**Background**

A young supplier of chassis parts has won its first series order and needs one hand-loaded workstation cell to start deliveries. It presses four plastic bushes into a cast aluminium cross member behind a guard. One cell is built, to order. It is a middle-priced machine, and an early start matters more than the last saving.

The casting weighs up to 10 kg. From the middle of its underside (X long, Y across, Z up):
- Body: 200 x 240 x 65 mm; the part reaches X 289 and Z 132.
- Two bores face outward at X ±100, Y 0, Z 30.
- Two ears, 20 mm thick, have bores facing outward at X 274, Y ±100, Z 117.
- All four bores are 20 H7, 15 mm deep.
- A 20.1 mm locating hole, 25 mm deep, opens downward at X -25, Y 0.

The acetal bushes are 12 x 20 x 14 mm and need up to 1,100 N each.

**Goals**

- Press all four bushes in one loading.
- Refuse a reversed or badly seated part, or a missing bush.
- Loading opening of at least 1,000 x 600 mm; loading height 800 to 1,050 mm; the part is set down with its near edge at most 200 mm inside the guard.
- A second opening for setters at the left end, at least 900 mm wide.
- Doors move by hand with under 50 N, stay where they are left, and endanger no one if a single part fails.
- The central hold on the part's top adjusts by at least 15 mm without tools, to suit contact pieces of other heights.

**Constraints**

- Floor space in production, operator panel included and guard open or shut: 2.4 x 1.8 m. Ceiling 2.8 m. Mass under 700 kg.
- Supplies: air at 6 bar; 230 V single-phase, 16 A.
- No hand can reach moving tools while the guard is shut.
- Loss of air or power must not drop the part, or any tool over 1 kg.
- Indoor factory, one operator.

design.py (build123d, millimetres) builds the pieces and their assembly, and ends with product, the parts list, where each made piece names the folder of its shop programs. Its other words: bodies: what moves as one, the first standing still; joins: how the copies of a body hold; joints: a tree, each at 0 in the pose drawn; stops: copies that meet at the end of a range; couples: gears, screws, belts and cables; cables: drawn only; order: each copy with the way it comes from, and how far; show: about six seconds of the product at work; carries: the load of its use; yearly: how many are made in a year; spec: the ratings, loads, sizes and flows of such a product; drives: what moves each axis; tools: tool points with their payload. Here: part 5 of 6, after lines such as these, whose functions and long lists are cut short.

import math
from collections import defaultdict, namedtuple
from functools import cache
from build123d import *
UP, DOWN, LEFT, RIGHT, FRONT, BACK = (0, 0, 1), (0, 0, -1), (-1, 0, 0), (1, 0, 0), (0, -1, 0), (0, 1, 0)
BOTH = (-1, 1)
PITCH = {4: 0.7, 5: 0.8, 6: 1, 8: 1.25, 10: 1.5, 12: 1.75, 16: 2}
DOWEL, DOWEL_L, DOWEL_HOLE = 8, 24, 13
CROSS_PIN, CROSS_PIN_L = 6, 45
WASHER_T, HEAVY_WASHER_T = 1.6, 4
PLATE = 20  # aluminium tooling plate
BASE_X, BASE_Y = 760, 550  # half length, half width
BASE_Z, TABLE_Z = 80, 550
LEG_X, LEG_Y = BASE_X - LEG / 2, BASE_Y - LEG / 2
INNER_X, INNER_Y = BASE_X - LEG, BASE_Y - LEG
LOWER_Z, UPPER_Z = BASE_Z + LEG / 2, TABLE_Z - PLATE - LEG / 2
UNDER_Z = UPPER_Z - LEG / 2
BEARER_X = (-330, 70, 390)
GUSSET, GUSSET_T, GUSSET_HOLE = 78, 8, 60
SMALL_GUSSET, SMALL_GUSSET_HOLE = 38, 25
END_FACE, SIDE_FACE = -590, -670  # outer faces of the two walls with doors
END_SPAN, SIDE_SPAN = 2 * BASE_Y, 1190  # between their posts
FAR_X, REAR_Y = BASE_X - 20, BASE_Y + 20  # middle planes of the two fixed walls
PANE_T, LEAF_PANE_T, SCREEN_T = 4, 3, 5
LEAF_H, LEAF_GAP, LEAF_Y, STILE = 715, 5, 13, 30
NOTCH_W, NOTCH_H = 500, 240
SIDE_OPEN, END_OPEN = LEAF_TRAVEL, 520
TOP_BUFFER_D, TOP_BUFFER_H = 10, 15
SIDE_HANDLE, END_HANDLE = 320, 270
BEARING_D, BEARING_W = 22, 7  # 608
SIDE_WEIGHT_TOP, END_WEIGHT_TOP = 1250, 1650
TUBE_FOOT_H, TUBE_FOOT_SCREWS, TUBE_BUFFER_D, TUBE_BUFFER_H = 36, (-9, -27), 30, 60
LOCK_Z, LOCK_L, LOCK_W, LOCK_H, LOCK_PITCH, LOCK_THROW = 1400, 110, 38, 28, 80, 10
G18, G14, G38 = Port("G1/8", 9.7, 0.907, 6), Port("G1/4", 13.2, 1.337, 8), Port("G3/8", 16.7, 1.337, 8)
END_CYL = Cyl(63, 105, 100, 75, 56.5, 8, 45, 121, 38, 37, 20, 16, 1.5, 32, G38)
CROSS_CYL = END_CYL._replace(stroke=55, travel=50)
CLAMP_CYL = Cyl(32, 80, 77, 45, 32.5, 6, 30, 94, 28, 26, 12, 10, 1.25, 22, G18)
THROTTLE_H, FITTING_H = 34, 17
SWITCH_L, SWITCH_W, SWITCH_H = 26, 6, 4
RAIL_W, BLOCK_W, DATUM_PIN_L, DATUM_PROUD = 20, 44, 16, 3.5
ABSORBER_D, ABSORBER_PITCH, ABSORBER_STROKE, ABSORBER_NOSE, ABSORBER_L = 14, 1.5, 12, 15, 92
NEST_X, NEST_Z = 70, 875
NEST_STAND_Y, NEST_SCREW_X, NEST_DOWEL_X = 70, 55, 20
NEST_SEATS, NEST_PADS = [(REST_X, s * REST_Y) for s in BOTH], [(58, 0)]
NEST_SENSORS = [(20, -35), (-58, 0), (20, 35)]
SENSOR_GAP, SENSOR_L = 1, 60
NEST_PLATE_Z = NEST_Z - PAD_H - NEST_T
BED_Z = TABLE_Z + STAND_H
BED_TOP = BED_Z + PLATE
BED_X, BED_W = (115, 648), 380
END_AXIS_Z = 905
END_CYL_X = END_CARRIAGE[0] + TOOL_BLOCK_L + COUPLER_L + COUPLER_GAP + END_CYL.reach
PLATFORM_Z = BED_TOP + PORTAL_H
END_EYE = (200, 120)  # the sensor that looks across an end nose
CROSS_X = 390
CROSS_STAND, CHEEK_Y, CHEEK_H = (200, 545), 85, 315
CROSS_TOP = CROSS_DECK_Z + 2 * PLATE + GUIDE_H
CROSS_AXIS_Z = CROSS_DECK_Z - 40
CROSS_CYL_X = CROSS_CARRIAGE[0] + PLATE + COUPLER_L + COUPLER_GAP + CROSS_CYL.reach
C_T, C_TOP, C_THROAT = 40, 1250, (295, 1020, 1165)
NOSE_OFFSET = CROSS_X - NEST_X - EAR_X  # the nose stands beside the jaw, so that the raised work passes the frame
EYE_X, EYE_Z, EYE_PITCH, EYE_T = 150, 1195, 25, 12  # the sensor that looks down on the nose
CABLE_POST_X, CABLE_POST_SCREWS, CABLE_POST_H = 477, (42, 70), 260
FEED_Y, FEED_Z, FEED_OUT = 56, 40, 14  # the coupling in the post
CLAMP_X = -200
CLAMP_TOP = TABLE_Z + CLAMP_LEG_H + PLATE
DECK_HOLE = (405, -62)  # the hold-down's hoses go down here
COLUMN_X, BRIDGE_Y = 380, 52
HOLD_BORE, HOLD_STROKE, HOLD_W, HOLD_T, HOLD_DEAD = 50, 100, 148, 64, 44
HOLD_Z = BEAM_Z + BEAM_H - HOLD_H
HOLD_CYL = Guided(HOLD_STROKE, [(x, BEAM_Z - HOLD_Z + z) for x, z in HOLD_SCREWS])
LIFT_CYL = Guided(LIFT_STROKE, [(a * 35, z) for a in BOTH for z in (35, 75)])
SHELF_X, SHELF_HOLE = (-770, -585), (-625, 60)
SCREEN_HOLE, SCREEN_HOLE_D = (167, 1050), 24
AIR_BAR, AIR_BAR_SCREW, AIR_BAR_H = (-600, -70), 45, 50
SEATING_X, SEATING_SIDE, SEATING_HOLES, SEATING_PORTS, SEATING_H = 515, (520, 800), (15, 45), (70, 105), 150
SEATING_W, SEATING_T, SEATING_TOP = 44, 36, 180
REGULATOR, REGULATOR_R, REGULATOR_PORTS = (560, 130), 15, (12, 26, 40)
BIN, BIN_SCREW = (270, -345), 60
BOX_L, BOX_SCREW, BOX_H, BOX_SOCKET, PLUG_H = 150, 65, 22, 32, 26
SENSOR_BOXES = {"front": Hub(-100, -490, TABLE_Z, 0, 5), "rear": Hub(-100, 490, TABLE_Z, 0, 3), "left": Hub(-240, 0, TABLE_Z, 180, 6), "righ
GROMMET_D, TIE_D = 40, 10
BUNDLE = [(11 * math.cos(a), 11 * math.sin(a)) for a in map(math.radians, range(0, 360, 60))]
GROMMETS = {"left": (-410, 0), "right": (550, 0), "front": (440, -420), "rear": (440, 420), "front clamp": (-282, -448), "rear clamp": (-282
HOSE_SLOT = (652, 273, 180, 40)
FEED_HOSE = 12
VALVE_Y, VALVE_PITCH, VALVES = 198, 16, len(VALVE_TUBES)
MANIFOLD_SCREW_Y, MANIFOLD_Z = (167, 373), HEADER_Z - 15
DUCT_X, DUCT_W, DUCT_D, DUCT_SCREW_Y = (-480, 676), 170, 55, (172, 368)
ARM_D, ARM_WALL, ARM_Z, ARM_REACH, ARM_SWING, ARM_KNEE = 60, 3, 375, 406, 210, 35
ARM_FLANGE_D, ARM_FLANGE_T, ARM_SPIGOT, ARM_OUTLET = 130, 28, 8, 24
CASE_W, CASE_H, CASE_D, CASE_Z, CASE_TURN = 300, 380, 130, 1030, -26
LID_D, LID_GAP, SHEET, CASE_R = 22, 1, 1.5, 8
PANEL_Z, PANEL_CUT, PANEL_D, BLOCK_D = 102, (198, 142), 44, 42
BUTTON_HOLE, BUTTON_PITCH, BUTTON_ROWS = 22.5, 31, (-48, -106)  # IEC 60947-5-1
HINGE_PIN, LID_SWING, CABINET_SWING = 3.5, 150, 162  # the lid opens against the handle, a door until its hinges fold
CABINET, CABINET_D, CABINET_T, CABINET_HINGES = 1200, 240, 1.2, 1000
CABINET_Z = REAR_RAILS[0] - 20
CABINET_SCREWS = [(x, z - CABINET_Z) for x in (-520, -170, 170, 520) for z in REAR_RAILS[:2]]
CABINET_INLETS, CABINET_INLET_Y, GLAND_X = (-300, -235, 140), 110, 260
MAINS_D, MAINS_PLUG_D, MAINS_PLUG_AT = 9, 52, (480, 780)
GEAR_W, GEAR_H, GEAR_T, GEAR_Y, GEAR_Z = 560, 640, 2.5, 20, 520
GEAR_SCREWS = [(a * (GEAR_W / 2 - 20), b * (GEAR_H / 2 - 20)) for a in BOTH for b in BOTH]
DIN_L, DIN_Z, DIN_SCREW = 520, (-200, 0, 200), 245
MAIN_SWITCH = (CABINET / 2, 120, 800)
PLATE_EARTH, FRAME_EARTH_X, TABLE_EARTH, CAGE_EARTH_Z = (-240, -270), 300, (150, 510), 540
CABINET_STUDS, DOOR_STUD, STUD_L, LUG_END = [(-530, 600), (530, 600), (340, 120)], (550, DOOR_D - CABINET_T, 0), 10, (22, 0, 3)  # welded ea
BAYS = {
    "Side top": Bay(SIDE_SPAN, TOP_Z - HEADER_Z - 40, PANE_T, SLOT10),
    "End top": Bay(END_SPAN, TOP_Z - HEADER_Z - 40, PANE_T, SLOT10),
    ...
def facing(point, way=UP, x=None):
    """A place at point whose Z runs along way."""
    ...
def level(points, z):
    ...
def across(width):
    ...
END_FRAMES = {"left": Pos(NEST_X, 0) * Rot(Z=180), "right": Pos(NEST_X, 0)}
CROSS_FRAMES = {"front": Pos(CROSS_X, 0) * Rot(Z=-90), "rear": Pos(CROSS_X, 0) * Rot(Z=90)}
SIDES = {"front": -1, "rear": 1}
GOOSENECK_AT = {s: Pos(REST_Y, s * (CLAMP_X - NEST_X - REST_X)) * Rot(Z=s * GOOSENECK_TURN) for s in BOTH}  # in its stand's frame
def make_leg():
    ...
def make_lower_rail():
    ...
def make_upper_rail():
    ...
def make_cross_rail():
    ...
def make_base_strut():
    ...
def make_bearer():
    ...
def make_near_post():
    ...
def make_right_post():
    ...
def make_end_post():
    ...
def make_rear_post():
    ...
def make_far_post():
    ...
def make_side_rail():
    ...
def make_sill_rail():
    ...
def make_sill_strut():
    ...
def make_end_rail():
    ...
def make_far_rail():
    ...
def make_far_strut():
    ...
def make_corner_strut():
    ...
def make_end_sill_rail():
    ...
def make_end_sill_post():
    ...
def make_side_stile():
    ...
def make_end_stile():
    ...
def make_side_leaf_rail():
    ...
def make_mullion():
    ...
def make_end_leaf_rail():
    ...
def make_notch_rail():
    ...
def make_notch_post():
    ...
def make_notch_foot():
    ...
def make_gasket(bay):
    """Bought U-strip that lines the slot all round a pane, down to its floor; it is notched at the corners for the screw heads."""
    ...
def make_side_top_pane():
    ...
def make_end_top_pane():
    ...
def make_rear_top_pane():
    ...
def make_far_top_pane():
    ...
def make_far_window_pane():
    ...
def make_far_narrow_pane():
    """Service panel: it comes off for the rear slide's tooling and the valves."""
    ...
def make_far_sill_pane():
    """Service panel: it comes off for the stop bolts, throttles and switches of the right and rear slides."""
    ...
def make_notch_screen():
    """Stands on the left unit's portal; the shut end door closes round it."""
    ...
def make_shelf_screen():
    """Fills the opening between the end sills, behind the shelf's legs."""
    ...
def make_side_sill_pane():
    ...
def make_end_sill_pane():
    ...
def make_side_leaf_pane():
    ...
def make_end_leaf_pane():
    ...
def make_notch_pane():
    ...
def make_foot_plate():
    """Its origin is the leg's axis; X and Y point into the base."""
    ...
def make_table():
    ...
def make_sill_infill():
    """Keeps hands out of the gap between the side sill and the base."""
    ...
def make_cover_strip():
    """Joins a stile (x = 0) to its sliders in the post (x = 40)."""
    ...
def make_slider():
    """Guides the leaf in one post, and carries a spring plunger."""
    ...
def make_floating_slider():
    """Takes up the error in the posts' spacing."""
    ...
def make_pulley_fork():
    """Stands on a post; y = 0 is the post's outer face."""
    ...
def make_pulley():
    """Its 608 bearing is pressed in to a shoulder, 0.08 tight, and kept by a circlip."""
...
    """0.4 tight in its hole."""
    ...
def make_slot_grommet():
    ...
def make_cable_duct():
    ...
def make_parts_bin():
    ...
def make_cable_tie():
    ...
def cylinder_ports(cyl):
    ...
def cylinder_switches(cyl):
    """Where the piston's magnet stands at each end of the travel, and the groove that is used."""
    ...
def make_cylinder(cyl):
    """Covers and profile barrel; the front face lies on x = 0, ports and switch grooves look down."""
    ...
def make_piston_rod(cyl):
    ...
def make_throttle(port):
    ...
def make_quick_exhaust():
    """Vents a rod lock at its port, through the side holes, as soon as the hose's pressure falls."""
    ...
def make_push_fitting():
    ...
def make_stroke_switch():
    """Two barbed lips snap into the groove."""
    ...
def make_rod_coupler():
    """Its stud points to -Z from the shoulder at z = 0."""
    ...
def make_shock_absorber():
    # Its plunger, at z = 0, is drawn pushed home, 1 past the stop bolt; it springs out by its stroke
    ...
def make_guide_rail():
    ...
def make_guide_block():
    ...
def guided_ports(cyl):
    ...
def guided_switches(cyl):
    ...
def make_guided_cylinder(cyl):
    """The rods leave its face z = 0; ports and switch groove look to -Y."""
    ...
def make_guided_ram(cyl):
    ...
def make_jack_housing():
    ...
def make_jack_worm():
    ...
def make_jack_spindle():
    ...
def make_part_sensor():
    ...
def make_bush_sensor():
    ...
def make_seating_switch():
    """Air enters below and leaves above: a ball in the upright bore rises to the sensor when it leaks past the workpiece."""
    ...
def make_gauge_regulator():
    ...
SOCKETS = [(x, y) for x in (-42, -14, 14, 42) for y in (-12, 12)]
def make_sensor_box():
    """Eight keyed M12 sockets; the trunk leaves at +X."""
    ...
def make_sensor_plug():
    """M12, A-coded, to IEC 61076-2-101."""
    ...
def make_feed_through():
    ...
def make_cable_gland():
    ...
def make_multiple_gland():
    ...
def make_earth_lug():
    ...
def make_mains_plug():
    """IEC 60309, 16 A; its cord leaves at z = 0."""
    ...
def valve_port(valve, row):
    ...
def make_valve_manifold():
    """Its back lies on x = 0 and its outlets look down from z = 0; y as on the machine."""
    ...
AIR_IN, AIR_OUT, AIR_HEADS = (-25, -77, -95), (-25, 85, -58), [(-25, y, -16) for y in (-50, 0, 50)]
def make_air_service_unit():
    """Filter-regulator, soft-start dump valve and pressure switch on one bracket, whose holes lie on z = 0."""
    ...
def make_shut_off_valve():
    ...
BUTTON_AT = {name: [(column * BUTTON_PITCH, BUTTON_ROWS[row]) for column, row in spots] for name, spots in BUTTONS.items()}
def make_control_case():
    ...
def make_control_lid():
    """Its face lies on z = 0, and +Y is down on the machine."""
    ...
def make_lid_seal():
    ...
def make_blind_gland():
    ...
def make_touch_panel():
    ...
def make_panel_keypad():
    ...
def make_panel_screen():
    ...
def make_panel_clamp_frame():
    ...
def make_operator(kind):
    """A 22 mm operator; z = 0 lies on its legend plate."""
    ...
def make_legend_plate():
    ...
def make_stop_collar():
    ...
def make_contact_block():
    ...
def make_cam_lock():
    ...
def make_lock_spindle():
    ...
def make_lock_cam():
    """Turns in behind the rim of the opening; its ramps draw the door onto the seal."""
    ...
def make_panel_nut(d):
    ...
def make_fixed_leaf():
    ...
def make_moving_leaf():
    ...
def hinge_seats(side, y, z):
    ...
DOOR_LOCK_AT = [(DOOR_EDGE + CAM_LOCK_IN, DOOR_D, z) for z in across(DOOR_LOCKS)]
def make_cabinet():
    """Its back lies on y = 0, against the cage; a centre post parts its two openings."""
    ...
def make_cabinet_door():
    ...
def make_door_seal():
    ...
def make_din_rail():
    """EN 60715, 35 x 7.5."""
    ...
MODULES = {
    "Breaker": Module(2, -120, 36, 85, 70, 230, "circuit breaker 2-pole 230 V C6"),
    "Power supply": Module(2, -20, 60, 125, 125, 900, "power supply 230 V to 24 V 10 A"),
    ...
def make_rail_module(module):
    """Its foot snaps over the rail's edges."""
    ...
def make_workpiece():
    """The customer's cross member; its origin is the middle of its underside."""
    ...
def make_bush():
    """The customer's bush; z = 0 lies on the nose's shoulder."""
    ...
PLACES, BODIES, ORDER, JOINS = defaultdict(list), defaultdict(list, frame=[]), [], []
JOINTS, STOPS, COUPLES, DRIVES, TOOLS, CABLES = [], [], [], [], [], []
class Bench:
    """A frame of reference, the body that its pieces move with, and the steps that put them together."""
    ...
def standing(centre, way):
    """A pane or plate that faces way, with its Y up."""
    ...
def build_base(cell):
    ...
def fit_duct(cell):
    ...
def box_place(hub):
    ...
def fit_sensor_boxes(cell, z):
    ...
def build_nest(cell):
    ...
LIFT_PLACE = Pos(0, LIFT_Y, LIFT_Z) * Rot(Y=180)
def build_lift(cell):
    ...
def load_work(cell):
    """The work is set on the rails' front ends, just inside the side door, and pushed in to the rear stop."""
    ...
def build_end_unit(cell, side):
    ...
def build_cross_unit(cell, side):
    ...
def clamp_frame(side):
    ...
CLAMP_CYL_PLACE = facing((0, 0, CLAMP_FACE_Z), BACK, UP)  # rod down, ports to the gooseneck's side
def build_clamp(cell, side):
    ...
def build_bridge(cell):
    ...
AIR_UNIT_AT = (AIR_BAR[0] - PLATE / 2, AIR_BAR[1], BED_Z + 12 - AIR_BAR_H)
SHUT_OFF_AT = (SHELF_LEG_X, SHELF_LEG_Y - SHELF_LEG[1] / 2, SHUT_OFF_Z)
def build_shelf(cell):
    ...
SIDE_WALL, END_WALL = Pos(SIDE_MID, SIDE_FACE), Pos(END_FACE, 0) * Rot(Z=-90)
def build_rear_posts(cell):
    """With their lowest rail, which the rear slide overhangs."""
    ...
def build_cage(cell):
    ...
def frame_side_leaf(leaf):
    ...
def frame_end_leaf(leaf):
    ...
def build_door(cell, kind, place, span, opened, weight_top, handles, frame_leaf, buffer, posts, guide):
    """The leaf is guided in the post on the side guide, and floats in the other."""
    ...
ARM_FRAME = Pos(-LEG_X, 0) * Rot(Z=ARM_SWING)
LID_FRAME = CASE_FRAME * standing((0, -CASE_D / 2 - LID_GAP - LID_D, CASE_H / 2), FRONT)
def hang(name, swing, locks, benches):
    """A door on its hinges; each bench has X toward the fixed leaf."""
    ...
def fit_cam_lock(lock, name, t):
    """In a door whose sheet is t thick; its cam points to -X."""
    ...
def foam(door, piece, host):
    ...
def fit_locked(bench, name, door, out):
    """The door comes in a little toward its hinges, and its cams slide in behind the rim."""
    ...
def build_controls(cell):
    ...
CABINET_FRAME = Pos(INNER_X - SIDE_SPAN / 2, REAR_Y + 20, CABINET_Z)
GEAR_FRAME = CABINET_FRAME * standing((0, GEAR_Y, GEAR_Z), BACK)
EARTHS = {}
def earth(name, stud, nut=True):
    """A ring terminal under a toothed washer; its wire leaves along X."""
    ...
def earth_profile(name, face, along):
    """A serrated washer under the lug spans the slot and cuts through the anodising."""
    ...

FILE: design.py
def build_cabinet(cell):
    back, gear = cell.at(CABINET_FRAME), cell.aside(GEAR_FRAME)
    earth_profile("frame", cell.at(standing((FRAME_EARTH_X, BASE_Y, UPPER_Z + 20), BACK)), RIGHT)
    earth_profile("cage", cell.at(standing((LEG_X - 20, REAR_Y + 20, CAGE_EARTH_Z), BACK)), BACK)
    earth("table", cell.at(facing((*TABLE_EARTH, TABLE_Z), UP, BACK)), nut=False)  # the table is bare metal
    back.nuts(8, [(x, 0, z) for x, z in CABINET_SCREWS], BACK, RIGHT)
    back.put("Cabinet", Location(), BACK)
    back.screws("Button", 8, 12, [(x, CABINET_T, z) for x, z in CABINET_SCREWS], BACK)
    for piece, d, stations in (("Multiple gland", 40, CABINET_INLETS), ("Cable gland", 20, [GLAND_X])):
        back.plug(piece, [(x, CABINET_INLET_Y, 0) for x in stations], DOWN)
        back.plug(f"Gland nut M{d}", [(x, CABINET_INLET_Y, CABINET_T) for x in stations])
    plate = gear.put("Gear plate", Location())
    JOINS.extend([nut, plate, "press"] for nut in gear.plug("Clinch nut M5", level(DIN_SCREWS, 0), DOWN))
    rails = gear.put("DIN rail", [Pos(0, z, GEAR_T) for z in DIN_Z])
    gear.screws("Button", 5, 8, level(DIN_SCREWS, GEAR_T + 1))
    gear.screws("Button", 8, 12, level([PLATE_EARTH], 0), DOWN)
    earth("gear plate", gear.at(Pos(*PLATE_EARTH, GEAR_T)))
    for piece, module in MODULES.items():
        JOINS.append([gear.put(piece, Pos(module.x, DIN_Z[module.rail], GEAR_T)), rails[module.rail], "snap"])
    back.steps += [{"group": "fitted gear plate", "steps": gear.steps}, {"put": ["@fitted gear plate"], "path": [(0, 30, 0), (CABINET / 4, 0, 0), (0, CABINET_D, 0)]}]
    cell.at(GEAR_FRAME).screws("Button", 8, 12, level(GEAR_SCREWS, GEAR_T))
    back.plug("Main switch knob", [MAIN_SWITCH], RIGHT)
    back.put("Main switch", facing(Vector(MAIN_SWITCH) - (CABINET_T, 0, 0), RIGHT), LEFT, 40)
    for name, (x, z) in zip(("left", "right", "cabinet"), CABINET_STUDS):
        earth(name, back.at(facing((x, CABINET_T, z), BACK, LEFT if name == "cabinet" else DOWN)))
    for s, side in zip(BOTH, ("left", "right")):
        name = f"{side} cabinet door"
        door = back.aside(Pos(0, CABINET_D, CABINET / 2) * Rot(Y=90 - 90 * s), name)
        foam(door, "Door seal", door.put("Cabinet door", Location()))
        earth(name, door.at(facing(DOOR_STUD, FRONT, (0, 0, -s))))
        locks = [fit_cam_lock(door.at(facing(at, BACK)), f"{side} cabinet lock {k}", CABINET_T) for k, at in enumerate(DOOR_LOCK_AT, 1)]
        fit_locked(back, f"earthed {name}", door, BACK)
        hang(name, CABINET_SWING, locks, [back.at(facing(seat, (s, 0, 0), FRONT)) for seat in hinge_seats(s, CABINET_D + LID_GAP / 2, CABINET / 2)])
    cell.put("Mains plug", facing((*MAINS_PLUG_AT, MAINS_PLUG_D / 2), RIGHT), BACK)


SHUT = {}
HANGING = []  # tubes, weights and pulleys follow when all tube holders are on
LOADING = []  # bushes and work go into the finished cell
CELL = Bench()
build_base(CELL)
fit_sensor_boxes(CELL, TABLE_Z)
CELL.put("Parts bin", Pos(*BIN, TABLE_Z))
CELL.screws("Button", 6, 16, [(BIN[0] + s * BIN_SCREW, BIN[1], TABLE_Z + 3) for s in BOTH])
build_nest(CELL)
for side in END_FRAMES:
    build_end_unit(CELL, side)
build_lift(CELL)
build_rear_posts(CELL)
for side in SIDES:
    build_cross_unit(CELL, side)
    build_clamp(CELL, side)
build_bridge(CELL)
build_shelf(CELL)
fit_duct(CELL)
build_cage(CELL)
build_door(CELL, "Side", SIDE_WALL, SIDE_SPAN, SIDE_OPEN, SIDE_WEIGHT_TOP, (SIDE_HANDLE, STILE / 2), frame_side_leaf, "Buffer-1", ("Near post-1", "Right post-1"), -1)
build_door(CELL, "End", END_WALL, END_SPAN, END_OPEN, END_WEIGHT_TOP, (END_HANDLE, NOTCH_H + STILE / 2), frame_end_leaf, "Buffer-4", ("Rear post-1", "End post-1"), 1)
ORDER.extend(HANGING)
build_controls(CELL)
build_cabinet(CELL)
ORDER.extend(LOADING)
load_work(CELL)


# ======================================================================== Hoses and cables
# The ties that hold the hidden runs to frame and duct are left out
ORANGE, BLUE, GREY, DARK, BROWN, EARTH = (f"{colour} plastic" for colour in ("#f08a3c", "#3c82c8", "#b4b4b4", "black", "#6b4226", "#9ab520"))
HOSE, THIN_HOSE, SENSE_TUBE, LEAD, TRUNK, WIRE, SLEEVE = 8, 6, 4, 3, 6, 2.5, 32
SWEEP = 5  # bend radius, in diameters
BEARER_RUN_Z, REAR_RUN_Y, REAR_RUN_Z, WINDOW_Z = UNDER_Z + 14, INNER_Y - 30, UNDER_Z - 25, TABLE_Z + 160
LOOP_Y, LOOP_Z, LOOP_IN, SLEEVE_TOP = 475, 1120, {-1: -240, 1: -90}, (-230, 900)
COIL_AT, COIL_R = (-826, -125), 68
SLACK = [(200, -490), (215, -435), (330, -500), (400, -490)]  # the spare length of the seating tubes lies on the table


def run(d, finish, points, body="frame", riding=0, bend=0):
    """A line through points, with its corners rounded; the first few ride on a body."""
    points = [Vector(p) for p in points]
    legs = [b - a for a, b in zip(points, points[1:])]
    backs = [0, *(max(bend, SWEEP * d) * math.tan(math.radians(a.get_angle(b)) / 2) for a, b in zip(legs, legs[1:])), 0]
    room = [min(1, (leg.length - 1) / (a + b or 1)) for leg, a, b in zip(legs, backs, backs[1:])]
    backs = [back * min(room[max(0, k - 1):k + 1]) for k, back in enumerate(backs)]
    CABLES.append({"d": d, "finish": finish, "through": [
        [body if end < riding else "frame", CELL.point(points[end] + leg.normalized() * sign * backs[end]), CELL.way(leg.normalized())]
        for k, leg in enumerate(legs) for end, sign in ((k, 1), (k + 1, -1))]})


def at_height(point, z):
    return (point[0], point[1], z)


def module_terminal(name, along, side):
    module = MODULES[name]
    return (module.x + along, DIN_Z[module.rail] + side * module.height / 2, GEAR_T + 20)


GEAR, BACK_WALL = CELL.at(GEAR_FRAME), CELL.at(CABINET_FRAME)
FREE_SPOTS = {name: iter([(x + u, y + v, BEARER_RUN_Z + 8 * (k % 4)) for k, (u, v) in enumerate(BUNDLE)]) for name, (x, y) in GROMMETS.items()}
FREE_PLUGS = {name: iter([CELL.at(box_place(hub)).point((x, y, BOX_SOCKET + PLUG_H)) for x, y in SOCKETS[:hub.plugs]]) for name, hub in SENSOR_BOXES.items()}
FREE_INLETS = [iter([BACK_WALL.point((x + u, CABINET_INLET_Y + v, 0)) for u, v in BUNDLE]) for x in CABINET_INLETS]
FREE_TERMINALS = (GEAR.point(module_terminal("Terminal strip", x, -1)) for x in range(190, -200, -22))


def drop(grommet, z):
    """Down through the table from the height z."""
    spot = next(FREE_SPOTS[grommet])
    return [at_height(spot, z), spot]


def to_valve(path, valve, row):
    """On between the bearers, along the duct, and up the far wall."""
    (x, _, z), port, floor = path[-1], valve_port(valve, row), UNDER_Z - DUCT_D + 8 + 10 * row
    if x > BEARER_X[-1]:
        return [*path, at_height(port, z), port]
    return [*path, (x, port[1], z), (max(x + 90, DUCT_X[0]), port[1], floor), at_height(port, floor), port]


def to_plug(path, box, z):
    plug = next(FREE_PLUGS[box])
    return [*path, at_height(plug, z), plug]


def to_terminal(path):
    terminal = next(FREE_TERMINALS)
    return [*path, at_height(terminal, terminal[2] - 90), terminal]


def to_cabinet(path, inlet):
    """On to the rear of the base, under its rail, and up through the cabinet's floor."""
    (x, y, z), spot = path[-1], next(FREE_INLETS[inlet])
    path = [*path, (x, REAR_RUN_Y - 50, z), (x, REAR_RUN_Y, REAR_RUN_Z)] if y < DUCT_SCREW_Y[0] else [*path[:-1], (x, y, REAR_RUN_Z)]
    return to_terminal([*path, (spot[0], REAR_RUN_Y, REAR_RUN_Z), at_height(spot, REAR_RUN_Z), at_height(spot, CABINET_Z + 80)])


def wire_end_unit(side, valve):
    unit, cyl = CELL.at(END_FRAMES[side] * Pos(END_CYL_X, 0, END_AXIS_Z - END_CYL.side / 2)), END_CYL
    for row, x in enumerate(cylinder_ports(cyl)):
        port = unit.point((x, 0, -THROTTLE_H))
        run(HOSE, ORANGE, to_valve([port, at_height(port, WINDOW_Z + 50 - 90 * row), *drop(side, WINDOW_Z - 40)], valve, row))
    for x, y in cylinder_switches(cyl):
        switch = unit.point((x, y, -SWITCH_H))
        run(LEAD, DARK, to_plug([switch, at_height(switch, WINDOW_Z)], side, WINDOW_Z))
    eye, edge = (CELL.at(END_FRAMES[side]).point((END_EYE[0], y, END_AXIS_Z)) for y in (END_EYE[1] + EYE_PITCH + 8, BED_W / 2 + 10))
    run(LEAD, DARK, to_plug([eye, edge, at_height(edge, WINDOW_Z + 20)], "rear" if side == "right" else side, WINDOW_Z + 20))


def wire_cross_unit(side, valve):
    unit, cyl, name = CELL.at(CROSS_FRAMES[side]), CROSS_CYL, f"{side} slide"
    under, feed = CROSS_AXIS_Z - cyl.side / 2, CROSS_TOP + FEED_Z
    for row, x in enumerate(cylinder_ports(cyl)):
        port = unit.point((CROSS_CYL_X + x, 0, under - THROTTLE_H))
        run(HOSE, ORANGE, to_valve([port, at_height(port, WINDOW_Z - 20 - 80 * row), *drop(side, TABLE_Z + 55)], valve, row))
    for x, y in cylinder_switches(cyl):
        switch = unit.point((CROSS_CYL_X + x, y, under - SWITCH_H))
        run(LEAD, DARK, to_plug([switch, at_height(switch, WINDOW_Z + 10)], "right", WINDOW_Z + 10))
    eye, (inner, outer) = (EYE_X, SIDES[side] * NOSE_OFFSET, EYE_Z + EYE_PITCH + 8), (CABLE_POST_X + x for x in across(PLATE + 2 * FEED_OUT))
    on_frame = [eye, at_height(eye, C_TOP + 8), (EYE_X + 60, FEED_Y, C_TOP + 8), (C_THROAT[0], C_T / 2 + 5, EYE_Z), (inner - 40, FEED_Y, feed), (inner, FEED_Y, feed)]
    run(LEAD, DARK, map(unit.point, on_frame), name, len(on_frame))
    clear = CROSS_STAND[1] + 25
    loop = [(outer, FEED_Y, feed), (clear, FEED_Y, feed), (clear, -CHEEK_Y, feed + 45), (clear, -CHEEK_Y - 10, WINDOW_Z - 50), (CABLE_POST_X, -30, WINDOW_Z - 10)]
    run(LEAD + 2, ORANGE, to_plug(map(unit.point, loop), "right", WINDOW_Z - 10), name, 1, bend=45)


def wire_clamp(side, valve):
    """Each hose is tied to a switch's lead; both pairs go down in one sleeve."""
    s, cyl, unit = SIDES[side], CLAMP_CYL, CELL.at(clamp_frame(side) * GOOSENECK_AT[SIDES[side]] * CLAMP_CYL_PLACE)
    foot, top, beside = GROMMETS[f"{side} clamp"], Vector(SLEEVE_TOP[0], s * LOOP_Y, SLEEVE_TOP[1]), Vector(0, s * TIE_D / 2)
    for row, (x, (u, v)) in enumerate(zip(cylinder_ports(cyl), cylinder_switches(cyl))):
        down, leg = drop(f"{side} clamp", TABLE_Z + 15), top.X + 35 - 70 * (row if s > 0 else 1 - row)
        loop = [Vector(LOOP_IN[s], top.Y - 110 * s, LOOP_Z + 8 * row), Vector(leg, top.Y, LOOP_Z), Vector(leg, top.Y, CLAMP_TOP - 25), top + Vector(down[0][:2]) - Vector(foot)]
        port = [unit.point((x, 0, -cyl.side / 2 - THROTTLE_H - h)) for h in (0, 55)]
        run(THIN_HOSE, ORANGE, to_valve([*port, *loop, *down], valve, row), bend=45)
        _, knot, way = CABLES[-1]["through"][2 * len(loop)]
        ORDER.append({"put": [CELL.lay("Cable tie", facing(Vector(knot) + 0.4 * beside, way, Vector(RIGHT).cross(Vector(way))))], "in_place": "tied"})
        switch, out = [unit.point((u, v, -cyl.side / 2 - h)) for h in (SWITCH_H, 60)], at_height(down[0], TABLE_Z + 8)
        run(LEAD + 1, ORANGE, to_plug([*switch, *(p + beside for p in loop), out, (out[0] + 70, *out[1:])], side, WINDOW_Z - 50))
    run(SLEEVE, "black rubber", [top, (*foot, TABLE_Z + 15)])


def wire_hold_down(valve, lock):
    press, deck = CELL.at(Pos(NEST_X, -HOLD_T / 2, HOLD_Z)), (CLAMP_X - DECK_HOLE[1], -DECK_HOLE[0])
    for k, ((x, z), (u, v), outlet) in enumerate(zip(guided_ports(HOLD_CYL), BUNDLE[::2], ((valve, 0), (valve, 1), (lock, 0)))):
        shield = (deck[0] + u, deck[1] + v, CLAMP_TOP + 60)
        loop = [press.point((x, -THROTTLE_H, z)), press.point((x, -170, z)), (12 * k, -270, LOOP_Z - 30), shield, at_height(shield, WINDOW_Z)]
        run(HOSE, GREY, to_valve([*loop, *drop("front box", TABLE_Z + 50)], *outlet), "beam", 1, bend=55)
    for k, (x, z) in enumerate(guided_switches(HOLD_CYL)):
        edge = -HOLD_W / 2 - 14
        under_beam = [press.point(p) for p in ((x, -SWITCH_H, z), (x, -22, z), (edge, -22, 30 + 5 * k), (edge - 80, 150, 30 + 5 * k))]
        screen = [(END_FACE + x, *SCREEN_HOLE) for x in (35, -15)]
        span = [(x, y, z + 5 * k) for x, y, z in ((-150, 128, 1215), (-315, 130, 1222), (-470, 150, 1140), *screen, (-660, 180, 985), (-660, 160, 870), (-660, -40, 870))]
        run(LEAD + 1, (BLUE, GREY)[k], to_plug(under_beam + span, "shelf", BED_TOP + 100), "beam", 4)


def wire_lift(valve, lock):
    lift = CELL.at(Pos(NEST_X, -HOLD_T / 2) * LIFT_PLACE)
    for (x, z), outlet in zip(guided_ports(LIFT_CYL), ((valve, 0), (valve, 1), (lock, 1))):
        run(HOSE, DARK, to_valve([*(lift.point((x, -THROTTLE_H - y, z)) for y in (0, 45)), *drop("lift", TABLE_Z + 60)], *outlet))
    for x, z in guided_switches(LIFT_CYL):
        run(LEAD + 1, BLUE, to_plug([lift.point((x, -y, z)) for y in (SWITCH_H, 200)], "front", WINDOW_Z - 30))


def wire_nest():
    for x, y in NEST_SENSORS:
        run(LEAD, DARK, to_plug([(NEST_X + x, y, z) for z in (NEST_Z - SENSOR_GAP - SENSOR_L, WINDOW_Z)], "left", WINDOW_Z))


def wire_seating_check():
    """The regulator feeds the lower port of each switch, and the upper port one air seat."""
    left, front, z = CELL.at(END_FRAMES["left"] * Pos(0, 0, PLATFORM_Z + PLATE)), CELL.at(CROSS_FRAMES["front"] * Pos(0, 0, SEATING_SIDE[1])), WINDOW_Z - 25
    switches = [left.at(Pos(SEATING_X, -BRIDGE_Y)), front.at(Pos(SEATING_SIDE[0], -CHEEK_Y - (PLATE + SEATING_T) / 2))]
    (left_in, left_out), (front_in, front_out) = ([[bench.point((SEATING_W / 2 + x, 0, h)) for x in (0, 24 + 8 * k)] for k, h in enumerate(SEATING_PORTS)] for bench in switches)
    feed, far, near = ([left.point((REGULATOR[0], -REGULATOR[1] - REGULATOR_R - y, h)) for y in (0, 60 + 8 * k)] for k, h in enumerate(REGULATOR_PORTS))
    front_seat, rear_seat = ([(NEST_X + x, y, z), (NEST_X + x, y, NEST_PLATE_Z - FITTING_H)] for x, y in NEST_SEATS)
    between_cheeks = [(CROSS_X - 10, -CABLE_POST_X + 60, z), (CROSS_X - 10, -45, z)]
    slack = [[(x, y - 5 * k, TABLE_Z + 3 + 5 * k) for x, y in SLACK] for k in range(2)]
    run(SENSE_TUBE, DARK, to_valve([*feed, at_height(feed[1], TABLE_Z + 50), (feed[1][0] + 55, feed[1][1], TABLE_Z + 50), *drop("left", TABLE_Z + 50)], VALVES - 1, 1))
    run(SENSE_TUBE, ORANGE, [*near, at_height(near[1], LOOP_Z), at_height(left_in[1], LOOP_Z + 35), *left_in[::-1]], bend=35)
    beside_bed = (left_out[1][0] - 30, BED_W / 2 + 15, left_out[1][2])
    run(SENSE_TUBE, DARK, [*left_out, beside_bed, at_height(beside_bed, z), (beside_bed[0] + 50, BED_W / 2 - 5, z), (rear_seat[0][0], BED_W / 2 - 5, z), *rear_seat])
    run(SENSE_TUBE, ORANGE, [*front_out, at_height(front_out[1], z - 70), *slack[1], between_cheeks[0], *((x, -NEST_STAND_Y - 20, z) for x in (CROSS_X - 10, NEST_X)), *front_seat])
    beside_stand = [(far[1][0] - 45, y, z - 10) for y in (-45, far[1][1])]
    run(SENSE_TUBE, BLUE, [*front_in, at_height(front_in[1], z - 90), *slack[0], *(at_height(p, z - 10) for p in between_cheeks), *beside_stand, at_height(far[1], z + 60), *far[::-1]])
    top, over = (switches[0].point((0, 0, SEATING_TOP + h)) for h in (0, 30))
    screen = [(END_FACE + x, SCREEN_HOLE[0], SCREEN_HOLE[1] - 5) for x in (45, -25)]
    run(LEAD, GREY, to_plug([top, over, (END_FACE + 70, 90, over[2]), *screen], "shelf", CLAMP_TOP - 30))
    top, over, beside = (switches[1].point((x, 0, SEATING_TOP + h)) for x, h in ((0, 0), (0, 20), (-35, 20)))
    run(LEAD, GREY, to_plug([top, over, beside, at_height(beside, WINDOW_Z)], "front", WINDOW_Z))


def wire_air_supply():
    unit, valve = CELL.at(Pos(*AIR_UNIT_AT)), CELL.at(standing(SHUT_OFF_AT, FRONT))
    low, high = (valve.point((0, y, 13)) for y in across(70))
    inlet, outlet, (pressure, _, dump) = unit.point(AIR_IN), unit.point(AIR_OUT), map(unit.point, AIR_HEADS)
    coil = [(COIL_AT[0] + (COIL_R + k) * math.cos(a), COIL_AT[1] + (COIL_R + k) * math.sin(a), HOSE / 2 + 18 - k) for k, a in enumerate(map(math.radians, range(20, -790, -45)))]
    hanging = [(-BASE_X - x, y, z) for x, y, z in ((35, -85, TABLE_Z + 28), (55, -122, 395), (50, -85, 260), (30, 35, 115), (30, 10, 45))]
    run(HOSE, BLUE, [low, at_height(low, TABLE_Z + 10), (low[0], 30, TABLE_Z + 10), *hanging, *coil], bend=COIL_R)
    behind = (AIR_BAR[0], 30, BED_Z - 40)
    run(HOSE, DARK, [high, at_height(high, behind[2]), behind, at_height(behind, TABLE_Z + 50), at_height(inlet, TABLE_Z + 50), inlet])
    run(FEED_HOSE, ORANGE, to_valve([outlet, (outlet[0], GROMMETS["air"][1], outlet[2]), *drop("air", TABLE_Z + 40)], VALVES - 1, 0))
    run(LEAD + 1, DARK, to_cabinet([dump, at_height(dump, BED_Z - 28), *drop("air", BED_Z - 28)], 0))
    hole = (SHELF_HOLE[0] + 8, SHELF_HOLE[1] - 8, BED_Z - 20)
    run(LEAD, DARK, to_plug([pressure, at_height(pressure, hole[2]), hole, at_height(hole, BED_TOP + 25)], "shelf", BED_TOP + 100))


def wire_trunks():
    for name, hub in SENSOR_BOXES.items():
        start, ahead = (CELL.at(box_place(hub)).point((BOX_L / 2 + x, 0, BOX_H / 2)) for x in (0, 4 * TRUNK + 1))
        if name in END_FRAMES:
            path = [start, ahead, *drop(name, TABLE_Z + 30)]
        elif name in SIDES:
            path = [start, ahead, (ahead[0] + 20, GROMMETS[f"{name} box"][1], TABLE_Z + 30), *drop(f"{name} box", TABLE_Z + 30)]
        else:
            hole = (SHELF_HOLE[0], SHELF_HOLE[1] + 10, BED_TOP + 35)
            path = [start, ahead, (ahead[0], -45, hole[2]), hole, at_height(hole, BED_Z - 40), *drop("air", TABLE_Z + 140)]
        run(TRUNK, DARK, to_cabinet(path, 2 if name == "right" else name in SIDES))
    multipole = (HOSE_SLOT[0], VALVE_Y + VALVES * VALVE_PITCH - 4, MANIFOLD_Z)
    run(TRUNK + 1, GREY, to_cabinet([multipole, at_height(multipole, UPPER_Z), (multipole[0], REAR_RUN_Y, UPPER_Z), (multipole[0] - 60, REAR_RUN_Y, REAR_RUN_Z)], 2))
    for side, wall, span in (("front", SIDE_WALL, SIDE_SPAN), ("rear", END_WALL, END_SPAN)):
        lock, z = CELL.at(wall).point(((LOCK_H - span) / 2, 60, LOCK_Z - LOCK_L / 2)), TABLE_Z + 10
        run(LEAD + 1, DARK, to_cabinet([lock, at_height(lock, z), *drop(f"{side} clamp", z)], 1))


def wire_controls():
    lid, arm, back = CELL.at(LID_FRAME), CELL.at(ARM_FRAME), -SHEET - BLOCK_D
    chain = sorted((p for name, spots in BUTTON_AT.items() if name != "Stop button" for p in spots), key=lambda p: (-p[1], p[0] if p[1] == BUTTON_ROWS[1] else -p[0]))
    for (x, y), (u, v) in zip(chain, chain[1:]):
        run(TRUNK - 1, GREY, map(lid.point, [(x, y - 8, back), (x, y - 8, back - 19), (u, v + 8, back - 19), (u, v + 8, back)]), "control lid", 4)
    for s, d, (x, y), face, depth in ((-1, TRUNK + 1, chain[-1], back, 35), (0, TRUNK - 1, (0, PANEL_Z), -PANEL_D, 39), (1, TRUNK - 1, BUTTON_AT["Stop button"][0], back, 45)):
        tube = [(ARM_REACH, CASE_Z + 40), (ARM_REACH, ARM_Z + ARM_KNEE), (ARM_BOOM.length, ARM_Z), (-2 * ARM_D, ARM_Z)]
        hinge, wall = CASE_W / 2 - 25 + 6 * s, -CASE_D + 6 * s  # the slack hangs beside the hinges
        loop = [(x, y - 8, face), (x, y - 8, face - depth), (hinge, 150 + 6 * s, face - depth), (hinge - 60, 150 + 6 * s, wall), (hinge - 60, -60, wall)]
        run(d, GREY, to_cabinet([*map(lid.point, loop), *(arm.point((reach, 6 * s, z)) for reach, z in tube)], 0), "control lid", 3)


def wire_cabinet():
    """Each link is (module, place on it, its upper or lower edge) at both ends."""
    strip, supply, fuses, plc, inputs, relay = "Terminal strip", "Power supply", "Fuse block", "Controller", "Input module", "Safety relay"
    links = [(WIRE, EARTH, (supply, -5, -1), (strip, 210, 1)), (HOSE, GREY, (plc, 0, -1), (strip, 40, 1)), (TRUNK, GREY, (relay, 0, -1), (strip, 195, 1)),
             (TRUNK, GREY, (inputs, 0, -1), (strip, 160, 1)), (LEAD, GREY, (inputs, 10, 1), (plc, 120, 1)), (LEAD, GREY, (relay, -15, 1), (plc, 115, 1))]
    for x, mains, low_voltage in ((0, BROWN, "red plastic"), (8, BLUE, "dark blue plastic")):
        for terminal, h in ((module_terminal(strip, x - 190, 1), -12), (module_terminal("Breaker", x - 4, 1), 12)):
            start, end = GEAR.point(terminal), BACK_WALL.point(Vector(MAIN_SWITCH) + (-CABINET_T - BLOCK_D, x - 4, h))
            run(WIRE, mains, [start, at_height(start, end[2]), (end[0] - 60, *end[1:]), end])
        links += [(WIRE, mains, (supply, x - 24, -1), ("Breaker", 4 - x, -1)), (WIRE, low_voltage, (supply, x, 1), (fuses, -x, 1)),
                  (WIRE, low_voltage, (fuses, x - 13, -1), (plc, x + 40, 1)), (WIRE, low_voltage, (fuses, x + 5, -1), (relay, x, 1))]
    for k, (d, finish, start, end) in enumerate(links):
        a, b = module_terminal(*start), module_terminal(*end)
        lane = a[1] + start[2] * (SWEEP * d + 2 + 3 * k)
        run(d, finish, map(GEAR.point, [a, (a[0], lane, a[2]), (b[0], lane, a[2]), b]))
    tail = {name: [stud.point(Vector(LUG_END) + (x, 0, 0)) for x in (0, 25)] for name, stud in EARTHS.items()}
    tail["table"] += [(TABLE_EARTH[0], REAR_Y + 45, z) for z in (TABLE_Z + LUG_END[2], UPPER_Z)]
    tail["cage"] += [(LEG_X - 120, REAR_Y + 60, UPPER_Z + 10)]
    for name in ("frame", "table", "cage"):
        spot = next(FREE_INLETS[2])
        run(WIRE + 1, EARTH, to_terminal([*tail[name], at_height(spot, tail[name][-1][2]), at_height(spot, CABINET_Z + 80)]))
    for name in ("gear plate", "cabinet"):
        run(WIRE + 1, EARTH, to_terminal(tail[name]))
    gland, floor = BACK_WALL.point((GLAND_X, CABINET_INLET_Y, 0)), MAINS_PLUG_D / 2
    run(MAINS_D, "black rubber", to_terminal([(*MAINS_PLUG_AT, floor), (gland[0], MAINS_PLUG_AT[1], floor), at_height(gland, UNDER_Z), at_height(gland, CABINET_Z + 80)]))
    for side in ("left", "right"):
        door, wall = tail[f"{side} cabinet door"][0], tail[side][0]
        run(WIRE + 1, EARTH, [door, *(at_height(p, p[2] - 150) for p in (door, wall)), wall], f"{side} cabinet door", 1, bend=80)


for k, (end, side) in enumerate(zip(END_FRAMES, SIDES)):
    wire_end_unit(end, k)
    wire_cross_unit(side, k + 2)
    wire_clamp(side, k + 4)
wire_hold_down(6, 7)
wire_lift(8, 7)
wire_nest()
wire_seating_check()
wire_controls()
wire_air_supply()
wire_trunks()
wire_cabinet()


def copies(piece, shape):
    return [place * shape for place in PLACES[piece]]


if __name__ == "__main__":
    assembly = Compound(children=[
        *copies("Lower rail", make_lower_rail()),  # Lower rail
        *copies("Central screw", make_central_screw()),  # Central screw
        *copies("Base strut", make_base_strut()),  # Base strut
        *copies("Upper rail", make_upper_rail()),  # Upper rail
        *copies("Bearer", make_bearer()),  # Bearer
        *copies("Leg", make_leg()),  # Leg
        *copies("Cross rail", make_cross_rail()),  # Cross rail
        *copies("Hammer nut M8", make_hammer_nut(8)),  # Hammer nut M8
        *copies("Gusset", make_gusset(GUSSET, GUSSET, GUSSET_HOLE, across(40))),  # Gusset
        *copies("Button screw M8x20", make_screw("Button", 8, 20)),  # Button screw M8x20
        *copies("Foot plate", make_foot_plate()),  # Foot plate
        *copies("Cap screw M12x40", make_screw("Cap", 12, 40)),  # Cap screw M12x40
        *copies("Levelling foot", make_levelling_foot()),  # Levelling foot
        *copies("Foot nut", make_thin_nut(16)),  # Foot nut
        *copies("Table", make_table()),  # Table
        *copies("Countersunk screw M8x30", make_screw("Countersunk", 8, 30)),  # Countersunk screw M8x30
        *copies("Dowel", make_dowel(DOWEL, DOWEL_L)),  # Dowel
        *copies("Diamond pin", make_diamond_pin()),  # Diamond pin
        *copies("Grommet", make_grommet(GROMMET_D, PLATE)),  # Grommet
        *copies("Slot grommet", make_slot_grommet()),  # Slot grommet
        *copies("Sensor box", make_sensor_box()),  # Sensor box
        *copies("Cap screw M5x16", make_screw("Cap", 5, 16)),  # Cap screw M5x16
        *copies("Sensor plug", make_sensor_plug()),  # Sensor plug
        *copies("Parts bin", make_parts_bin()),  # Parts bin
        *copies("Button screw M6x16", make_screw("Button", 6, 16)),  # Button screw M6x16
        *copies("Nest stand", make_nest_stand()),  # Nest stand
        *copies("Nest plate", make_nest_plate()),  # Nest plate
        *copies("Cap screw M10x40", make_screw("Cap", 10, 40)),  # Cap screw M10x40
        *copies("Locating pin", make_locating_pin()),  # Locating pin
        *copies("Air seat", make_air_seat()),  # Air seat
        *copies("Push fitting", make_push_fitting()),  # Push fitting
        *copies("Contact pad", make_contact_pad()),  # Contact pad
        *copies("Cap screw M5x12", make_screw("Cap", 5, 12)),  # Cap screw M5x12
        *copies("Part sensor", make_part_sensor()),  # Part sensor
        *copies("Fine nut M12", make_thin_nut(12)),  # Fine nut M12
        *copies("Stand plate", make_stand_plate()),  # Stand plate
        *copies("Bed", make_bed()),  # Bed
        *copies("Datum pin", make_dowel(DOWEL, DATUM_PIN_L)),  # Datum pin
        *copies("Cap screw M10x30", make_screw("Cap", 10, 30)),  # Cap screw M10x30
        *copies("Guide rail", make_guide_rail()),  # Guide rail
        *copies("Cap screw M5x20", make_screw("Cap", 5, 20)),  # Cap screw M5x20
        *copies("Guide block", make_guide_block()),  # Guide block
        *copies("Stop block", make_stop_block()),  # Stop block
        *copies("Stop bolt", make_stop_bolt()),  # Stop bolt
        *copies("Stop nut M10", make_thin_nut(10)),  # Stop nut M10
        *copies("Shock absorber", make_shock_absorber()),  # Shock absorber

        *copies("Absorber nut", make_panel_nut(ABSORBER_D)),  # Absorber nut
        *copies("Cap screw M8x35", make_screw("Cap", 8, 35)),  # Cap screw M8x35
        *copies("End carriage", make_end_carriage()),  # End carriage
        *copies("Dog", make_dog()),  # Dog
        *copies("Cap screw M8x30", make_screw("Cap", 8, 30)),  # Cap screw M8x30
        *copies("Tool block", make_tool_block()),  # Tool block
        *copies("Cap screw M8x50", make_screw("Cap", 8, 50)),  # Cap screw M8x50
        *copies("Nose", make_nose()),  # Nose
        *copies("Nose ring", make_o_ring()),  # Nose ring
        *copies("Set screw M6x12", make_screw("Set", 6, 12)),  # Set screw M6x12
        *copies("Cylinder wall", make_cylinder_wall()),  # Cylinder wall
        *copies("End cylinder", make_cylinder(END_CYL)),  # End cylinder
        *copies("End piston rod", make_piston_rod(END_CYL)),  # End piston rod
        *copies("End throttle", make_throttle(END_CYL.port)),  # End throttle
        *copies("Stroke switch", make_stroke_switch()),  # Stroke switch
        *copies("Cap screw M8x25", make_screw("Cap", 8, 25)),  # Cap screw M8x25
        *copies("Rod nut M16", make_thin_nut(16)),  # Rod nut M16
        *copies("Rod coupler", make_rod_coupler()),  # Rod coupler
        *copies("Portal block", make_portal_block()),  # Portal block
        *copies("Sensor post", make_sensor_post()),  # Sensor post
        *copies("Anvil", make_anvil()),  # Anvil
        *copies("Anvil button", make_anvil_button()),  # Anvil button
        *copies("Platform", make_platform()),  # Platform
        *copies("Column", make_column()),  # Column
        *copies("Seating switch", make_seating_switch()),  # Seating switch
        *copies("Cap screw M6x30", make_screw("Cap", 6, 30)),  # Cap screw M6x30
        *copies("Gauge regulator", make_gauge_regulator()),  # Gauge regulator
        *copies("Lift stand", make_lift_stand()),  # Lift stand
        *copies("Lift cylinder", make_guided_cylinder(LIFT_CYL)),  # Lift cylinder
        *copies("Lift ram", make_guided_ram(LIFT_CYL)),  # Lift ram
        *copies("Guided throttle", make_throttle(G14)),  # Guided throttle
        *copies("Quick exhaust", make_quick_exhaust()),  # Quick exhaust
        *copies("Lift plate", make_lift_plate()),  # Lift plate
        *copies("Loading rail", make_loading_rail()),  # Loading rail
        *copies("Wear strip", make_wear_strip()),  # Wear strip
        *copies("Countersunk screw M4x20", make_screw("Countersunk", 4, 20)),  # Countersunk screw M4x20
        *copies("Rail stop", make_rail_stop()),  # Rail stop
        *copies("Cheek", make_cheek()),  # Cheek
        *copies("Dark cheek", make_cheek()),  # Dark cheek
        *copies("Cross deck", make_cross_deck()),  # Cross deck
        *copies("Cylinder hanger", make_cylinder_hanger()),  # Cylinder hanger
        *copies("Cross cylinder", make_cylinder(CROSS_CYL)),  # Cross cylinder
        *copies("Cross piston rod", make_piston_rod(CROSS_CYL)),  # Cross piston rod
        *copies("Cross throttle", make_throttle(CROSS_CYL.port)),  # Cross throttle
        *copies("Drive lug", make_drive_lug()),  # Drive lug
        *copies("Cross carriage", make_cross_carriage()),  # Cross carriage
        *copies("C frame", make_c_frame()),  # C frame
        *copies("Nose holder", make_nose_holder()),  # Nose holder
        *copies("Sensor spacer", make_sensor_spacer()),  # Sensor spacer
        *copies("Cap screw M4x40", make_screw("Cap", 4, 40)),  # Cap screw M4x40
        *copies("Bush sensor", make_bush_sensor()),  # Bush sensor
        *copies("Cap screw M4x20", make_screw("Cap", 4, 20)),  # Cap screw M4x20
        *copies("Cable post", make_cable_post()),  # Cable post
        *copies("Feed through", make_feed_through()),  # Feed through
        *copies("Cap screw M6x50", make_screw("Cap", 6, 50)),  # Cap screw M6x50
        *copies("Clamp leg", make_clamp_leg()),  # Clamp leg
        *copies("Clamp deck", make_clamp_deck()),  # Clamp deck
        *copies("Gooseneck", make_gooseneck()),  # Gooseneck
        *copies("Clamp flange", make_clamp_flange()),  # Clamp flange
        *copies("Clamp cylinder", make_cylinder(CLAMP_CYL)),  # Clamp cylinder
        *copies("Clamp piston rod", make_piston_rod(CLAMP_CYL)),  # Clamp piston rod
        *copies("Clamp throttle", make_throttle(CLAMP_CYL.port)),  # Clamp throttle
        *copies("Rod nut M10", make_thin_nut(10)),  # Rod nut M10
        *copies("Clamp pad", make_clamp_pad()),  # Clamp pad
        *copies("Lead shield", make_lead_shield()),  # Lead shield
        *copies("Button screw M6x12", make_screw("Button", 6, 12)),  # Button screw M6x12
        *copies("Beam", make_beam()),  # Beam
        *copies("Beam shoe", make_beam_shoe()),  # Beam shoe
        *copies("Guided cylinder", make_guided_cylinder(HOLD_CYL)),  # Guided cylinder
        *copies("Guided ram", make_guided_ram(HOLD_CYL)),  # Guided ram
        *copies("Cap screw M8x70", make_screw("Cap", 8, 70)),  # Cap screw M8x70
        *copies("Press pad", make_press_pad()),  # Press pad
        *copies("Washer", make_ring(8.4, 16, WASHER_T)),  # Washer
        *copies("Tie plate", make_tie_plate()),  # Tie plate
        *copies("Line shaft", make_line_shaft()),  # Line shaft
        *copies("Shaft sleeve", make_shaft_sleeve()),  # Shaft sleeve
        *copies("Jack housing", make_jack_housing()),  # Jack housing
        *copies("Jack worm", make_jack_worm()),  # Jack worm
        *copies("Jack spindle", make_jack_spindle()),  # Jack spindle
        *copies("Handwheel", make_handwheel()),  # Handwheel
        *copies("Cap screw M6x20", make_screw("Cap", 6, 20)),  # Cap screw M6x20
        *copies("Cross pin", make_dowel(CROSS_PIN, CROSS_PIN_L)),  # Cross pin
        *copies("Notch screen", make_notch_screen()),  # Notch screen
        *copies("Button screw M8x16", make_screw("Button", 8, 16)),  # Button screw M8x16
        *copies("Screen grommet", make_grommet(SCREEN_HOLE_D, SCREEN_T)),  # Screen grommet
        *copies("Shelf", make_shelf()),  # Shelf
        *copies("Shelf leg", make_shelf_leg()),  # Shelf leg
        *copies("Shut off valve", make_shut_off_valve()),  # Shut off valve
        *copies("Air bar", make_air_bar()),  # Air bar
        *copies("Air service unit", make_air_service_unit()),  # Air service unit
        *copies("Bush tray", make_bush_tray()),  # Bush tray
        *copies("Shelf screen", make_shelf_screen()),  # Shelf screen
        *copies("Cable duct", make_cable_duct()),  # Cable duct
        *copies("Button screw M8x12", make_screw("Button", 8, 12)),  # Button screw M8x12
        *copies("Near post", make_near_post()),  # Near post
        *copies("Right post", make_right_post()),  # Right post
        *copies("End post", make_end_post()),  # End post
        *copies("Heavy washer", make_ring(8.4, 23, HEAVY_WASHER_T)),  # Heavy washer
        *copies("Button screw M8x55", make_screw("Button", 8, 55)),  # Button screw M8x55
        *copies("Button screw M8x50", make_screw("Button", 8, 50)),  # Button screw M8x50
        *copies("Rear post", make_rear_post()),  # Rear post
        *copies("Far post", make_far_post()),  # Far post
        *copies("Sill rail", make_sill_rail()),  # Sill rail
        *copies("Sill strut", make_sill_strut()),  # Sill strut
        *copies("Side sill pane", make_side_sill_pane()),  # Side sill pane
        *copies("Side sill gasket", make_gasket(BAYS["Side sill"])),  # Side sill gasket
        *copies("Buffer", make_sill_buffer()),  # Buffer
        *copies("End sill rail", make_end_sill_rail()),  # End sill rail
        *copies("End sill post", make_end_sill_post()),  # End sill post
        *copies("End sill pane", make_end_sill_pane()),  # End sill pane
        *copies("End sill gasket", make_gasket(BAYS["End sill"])),  # End sill gasket
        *copies("Side rail", make_side_rail()),  # Side rail
        *copies("Side top pane", make_side_top_pane()),  # Side top pane
        *copies("Side top gasket", make_gasket(BAYS["Side top"])),  # Side top gasket
        *copies("End rail", make_end_rail()),  # End rail
        *copies("End top pane", make_end_top_pane()),  # End top pane
        *copies("End top gasket", make_gasket(BAYS["End top"])),  # End top gasket
        *copies("Small gusset", make_gusset(SMALL_GUSSET, SMALL_GUSSET, SMALL_GUSSET_HOLE, [0])),  # Small gusset
        *copies("Rear top pane", make_rear_top_pane()),  # Rear top pane
        *copies("Rear top gasket", make_gasket(BAYS["Rear top"])),  # Rear top gasket
        *copies("Far sill pane", make_far_sill_pane()),  # Far sill pane
        *copies("Far rail", make_far_rail()),  # Far rail
        *copies("Far strut", make_far_strut()),  # Far strut
        *copies("Corner strut", make_corner_strut()),  # Corner strut
        *copies("Far window pane", make_far_window_pane()),  # Far window pane
        *copies("Far window gasket", make_gasket(BAYS["Far window"])),  # Far window gasket
        *copies("Far narrow pane", make_far_narrow_pane()),  # Far narrow pane
        *copies("Far top pane", make_far_top_pane()),  # Far top pane
        *copies("Far top gasket", make_gasket(BAYS["Far top"])),  # Far top gasket
        *copies("Cap screw M8x60", make_screw("Cap", 8, 60)),  # Cap screw M8x60
        *copies("Sill infill", make_sill_infill()),  # Sill infill
        *copies("Valve manifold", make_valve_manifold()),  # Valve manifold
        *copies("Side leaf rail", make_side_leaf_rail()),  # Side leaf rail
        *copies("Mullion", make_mullion()),  # Mullion
        *copies("Side leaf pane", make_side_leaf_pane()),  # Side leaf pane
        *copies("Side leaf gasket", make_gasket(BAYS["Side leaf"])),  # Side leaf gasket
        *copies("Side stile", make_side_stile()),  # Side stile
        *copies("Hammer nut M6", make_hammer_nut(6)),  # Hammer nut M6
        *copies("Cover strip", make_cover_strip()),  # Cover strip
        *copies("Button screw M6x10", make_screw("Button", 6, 10)),  # Button screw M6x10
        *copies("Slider", make_slider()),  # Slider
        *copies("Button screw M5x16", make_screw("Button", 5, 16)),  # Button screw M5x16
        *copies("Spring plunger", make_spring_plunger()),  # Spring plunger
        *copies("Floating slider", make_floating_slider()),  # Floating slider
        *copies("Rope catch", make_rope_catch()),  # Rope catch
        *copies("Catch pawl", make_catch_pawl()),  # Catch pawl
        *copies("Handle", make_handle()),  # Handle
        *copies("Cap screw M6x16", make_screw("Cap", 6, 16)),  # Cap screw M6x16
        *copies("Rope terminal", make_rope_terminal()),  # Rope terminal
        *copies("Terminal nut", make_thin_nut(8)),  # Terminal nut
        *copies("Lock strike", make_lock_strike()),  # Lock strike
        *copies("Guard lock", make_guard_lock()),  # Guard lock
        *copies("Lock bolt", make_lock_bolt()),  # Lock bolt
        *copies("Guide tube", make_guide_tube()),  # Guide tube
        *copies("Tube holder", make_tube_holder()),  # Tube holder
        *copies("Tube foot", make_tube_foot()),  # Tube foot
        *copies("Tube buffer", make_buffer(TUBE_BUFFER_D, TUBE_BUFFER_H)),  # Tube buffer
        *copies("Side weight", make_side_weight()),  # Side weight
        *copies("Pulley fork", make_pulley_fork()),  # Pulley fork
        *copies("Fork pin", make_dowel(10, 20)),  # Fork pin
        *copies("Top buffer", make_buffer(TOP_BUFFER_D, TOP_BUFFER_H)),  # Top buffer
        *copies("Pulley", make_pulley()),  # Pulley
        *copies("Bearing inner ring", make_ring(8, 12.5, BEARING_W)),  # Bearing inner ring
        *copies("Bearing outer ring", make_ring(13, BEARING_D, BEARING_W)),  # Bearing outer ring
        *copies("Circlip", make_circlip()),  # Circlip
        *copies("Short spacer", make_short_spacer()),  # Short spacer
        *copies("Long spacer", make_long_spacer()),  # Long spacer
        *copies("Button screw M8x45", make_screw("Button", 8, 45)),  # Button screw M8x45
        *copies("Notch rail", make_notch_rail()),  # Notch rail
        *copies("Notch post", make_notch_post()),  # Notch post
        *copies("Notch foot", make_notch_foot()),  # Notch foot
        *copies("Notch pane", make_notch_pane()),  # Notch pane
        *copies("Notch gasket", make_gasket(BAYS["Notch"])),  # Notch gasket
        *copies("End leaf pane", make_end_leaf_pane()),  # End leaf pane
        *copies("End leaf gasket", make_gasket(BAYS["End leaf"])),  # End leaf gasket
        *copies("End leaf rail", make_end_leaf_rail()),  # End leaf rail
        *copies("End stile", make_end_stile()),  # End stile
        *copies("End weight", make_end_weight()),  # End weight
        *copies("Arm flange", make_arm_flange()),  # Arm flange
        *copies("Arm stub", make_arm_stub()),  # Arm stub
        *copies("Arm boom", make_arm_boom()),  # Arm boom
        *copies("Arm elbow", make_arm_elbow()),  # Arm elbow
        *copies("Arm mast", make_arm_mast()),  # Arm mast
        *copies("Arm grommet", make_grommet(ARM_OUTLET, 8)),  # Arm grommet
        *copies("Control case", make_control_case()),  # Control case
        *copies("Clinch nut M4", make_clinch_nut(4)),  # Clinch nut M4
        *copies("Blind gland", make_blind_gland()),  # Blind gland
        *copies("Case floor", make_case_floor()),  # Case floor
        *copies("Arm socket", make_arm_socket()),  # Arm socket
        *copies("Case handle", make_case_handle()),  # Case handle
        *copies("Control lid", make_control_lid()),  # Control lid
        *copies("Lid seal", make_lid_seal()),  # Lid seal
        *copies("Touch panel", make_touch_panel()),  # Touch panel
        *copies("Panel keypad", make_panel_keypad()),  # Panel keypad
        *copies("Panel screen", make_panel_screen()),  # Panel screen
        *copies("Panel clamp frame", make_panel_clamp_frame()),  # Panel clamp frame
        *copies("Legend plate", make_legend_plate()),  # Legend plate
        *copies("Red lamp", make_operator("Lamp")),  # Red lamp
        *copies("Contact block", make_contact_block()),  # Contact block
        *copies("Green lamp", make_operator("Lamp")),  # Green lamp
        *copies("Selector", make_operator("Selector")),  # Selector
        *copies("Red button", make_operator("Button")),  # Red button
        *copies("Green button", make_operator("Button")),  # Green button
        *copies("Yellow button", make_operator("Button")),  # Yellow button
        *copies("Blue button", make_operator("Button")),  # Blue button
        *copies("Blanking plug", make_operator("Plug")),  # Blanking plug
        *copies("Stop collar", make_stop_collar()),  # Stop collar
        *copies("Stop button", make_operator("Stop")),  # Stop button
        *copies("Cam lock", make_cam_lock()),  # Cam lock
        *copies("Lock spindle", make_lock_spindle()),  # Lock spindle
        *copies("Lock nut", make_panel_nut(22)),  # Lock nut
        *copies("Lock cam", make_lock_cam()),  # Lock cam
        *copies("Button screw M4x8", make_screw("Button", 4, 8)),  # Button screw M4x8
        *copies("Fixed leaf", make_fixed_leaf()),  # Fixed leaf
        *copies("Moving leaf", make_moving_leaf()),  # Moving leaf
        *copies("Set screw M6x6", make_screw("Set", 6, 6)),  # Set screw M6x6
        *copies("Earth lug", make_earth_lug()),  # Earth lug
        *copies("Toothed washer", make_ring(8.4, 15, 0.8)),  # Toothed washer
        *copies("Contact washer", make_ring(8.4, 22, WASHER_T)),  # Contact washer
        *copies("Cabinet", make_cabinet()),  # Cabinet
        *copies("Multiple gland", make_multiple_gland()),  # Multiple gland
        *copies("Gland nut M40", make_panel_nut(40)),  # Gland nut M40
        *copies("Cable gland", make_cable_gland()),  # Cable gland
        *copies("Gland nut M20", make_panel_nut(20)),  # Gland nut M20
        *copies("Gear plate", make_gear_plate()),  # Gear plate
        *copies("Clinch nut M5", make_clinch_nut(5)),  # Clinch nut M5
        *copies("DIN rail", make_din_rail()),  # DIN rail
        *copies("Button screw M5x8", make_screw("Button", 5, 8)),  # Button screw M5x8
        *copies("Earth nut", make_thin_nut(8)),  # Earth nut
        *copies("Breaker", make_rail_module(MODULES["Breaker"])),  # Breaker
        *copies("Power supply", make_rail_module(MODULES["Power supply"])),  # Power supply
        *copies("Fuse block", make_rail_module(MODULES["Fuse block"])),  # Fuse block
        *copies("Controller", make_rail_module(MODULES["Controller"])),  # Controller
        *copies("Input module", make_rail_module(MODULES["Input module"])),  # Input module
        *copies("Safety relay", make_rail_module(MODULES["Safety relay"])),  # Safety relay
        *copies("Terminal strip", make_rail_module(MODULES["Terminal strip"])),  # Terminal strip
        *copies("Main switch knob", make_operator("Selector")),  # Main switch knob
        *copies("Main switch", make_contact_block()),  # Main switch
        *copies("Cabinet door", make_cabinet_door()),  # Cabinet door
        *copies("Door seal", make_door_seal()),  # Door seal
        *copies("Mains plug", make_mains_plug()),  # Mains plug
        *copies("Bush", make_bush()),  # Bush
        *copies("Workpiece", make_workpiece()),  # Workpiece
        *copies("Cable tie", make_cable_tie()),  # Cable tie
    ])


# ======================================================================== Product
def thread(male, d, start, end, pitch=None):
    return {"male": male, "d": d, "pitch": pitch or PITCH[d], "from": start, "to": end}
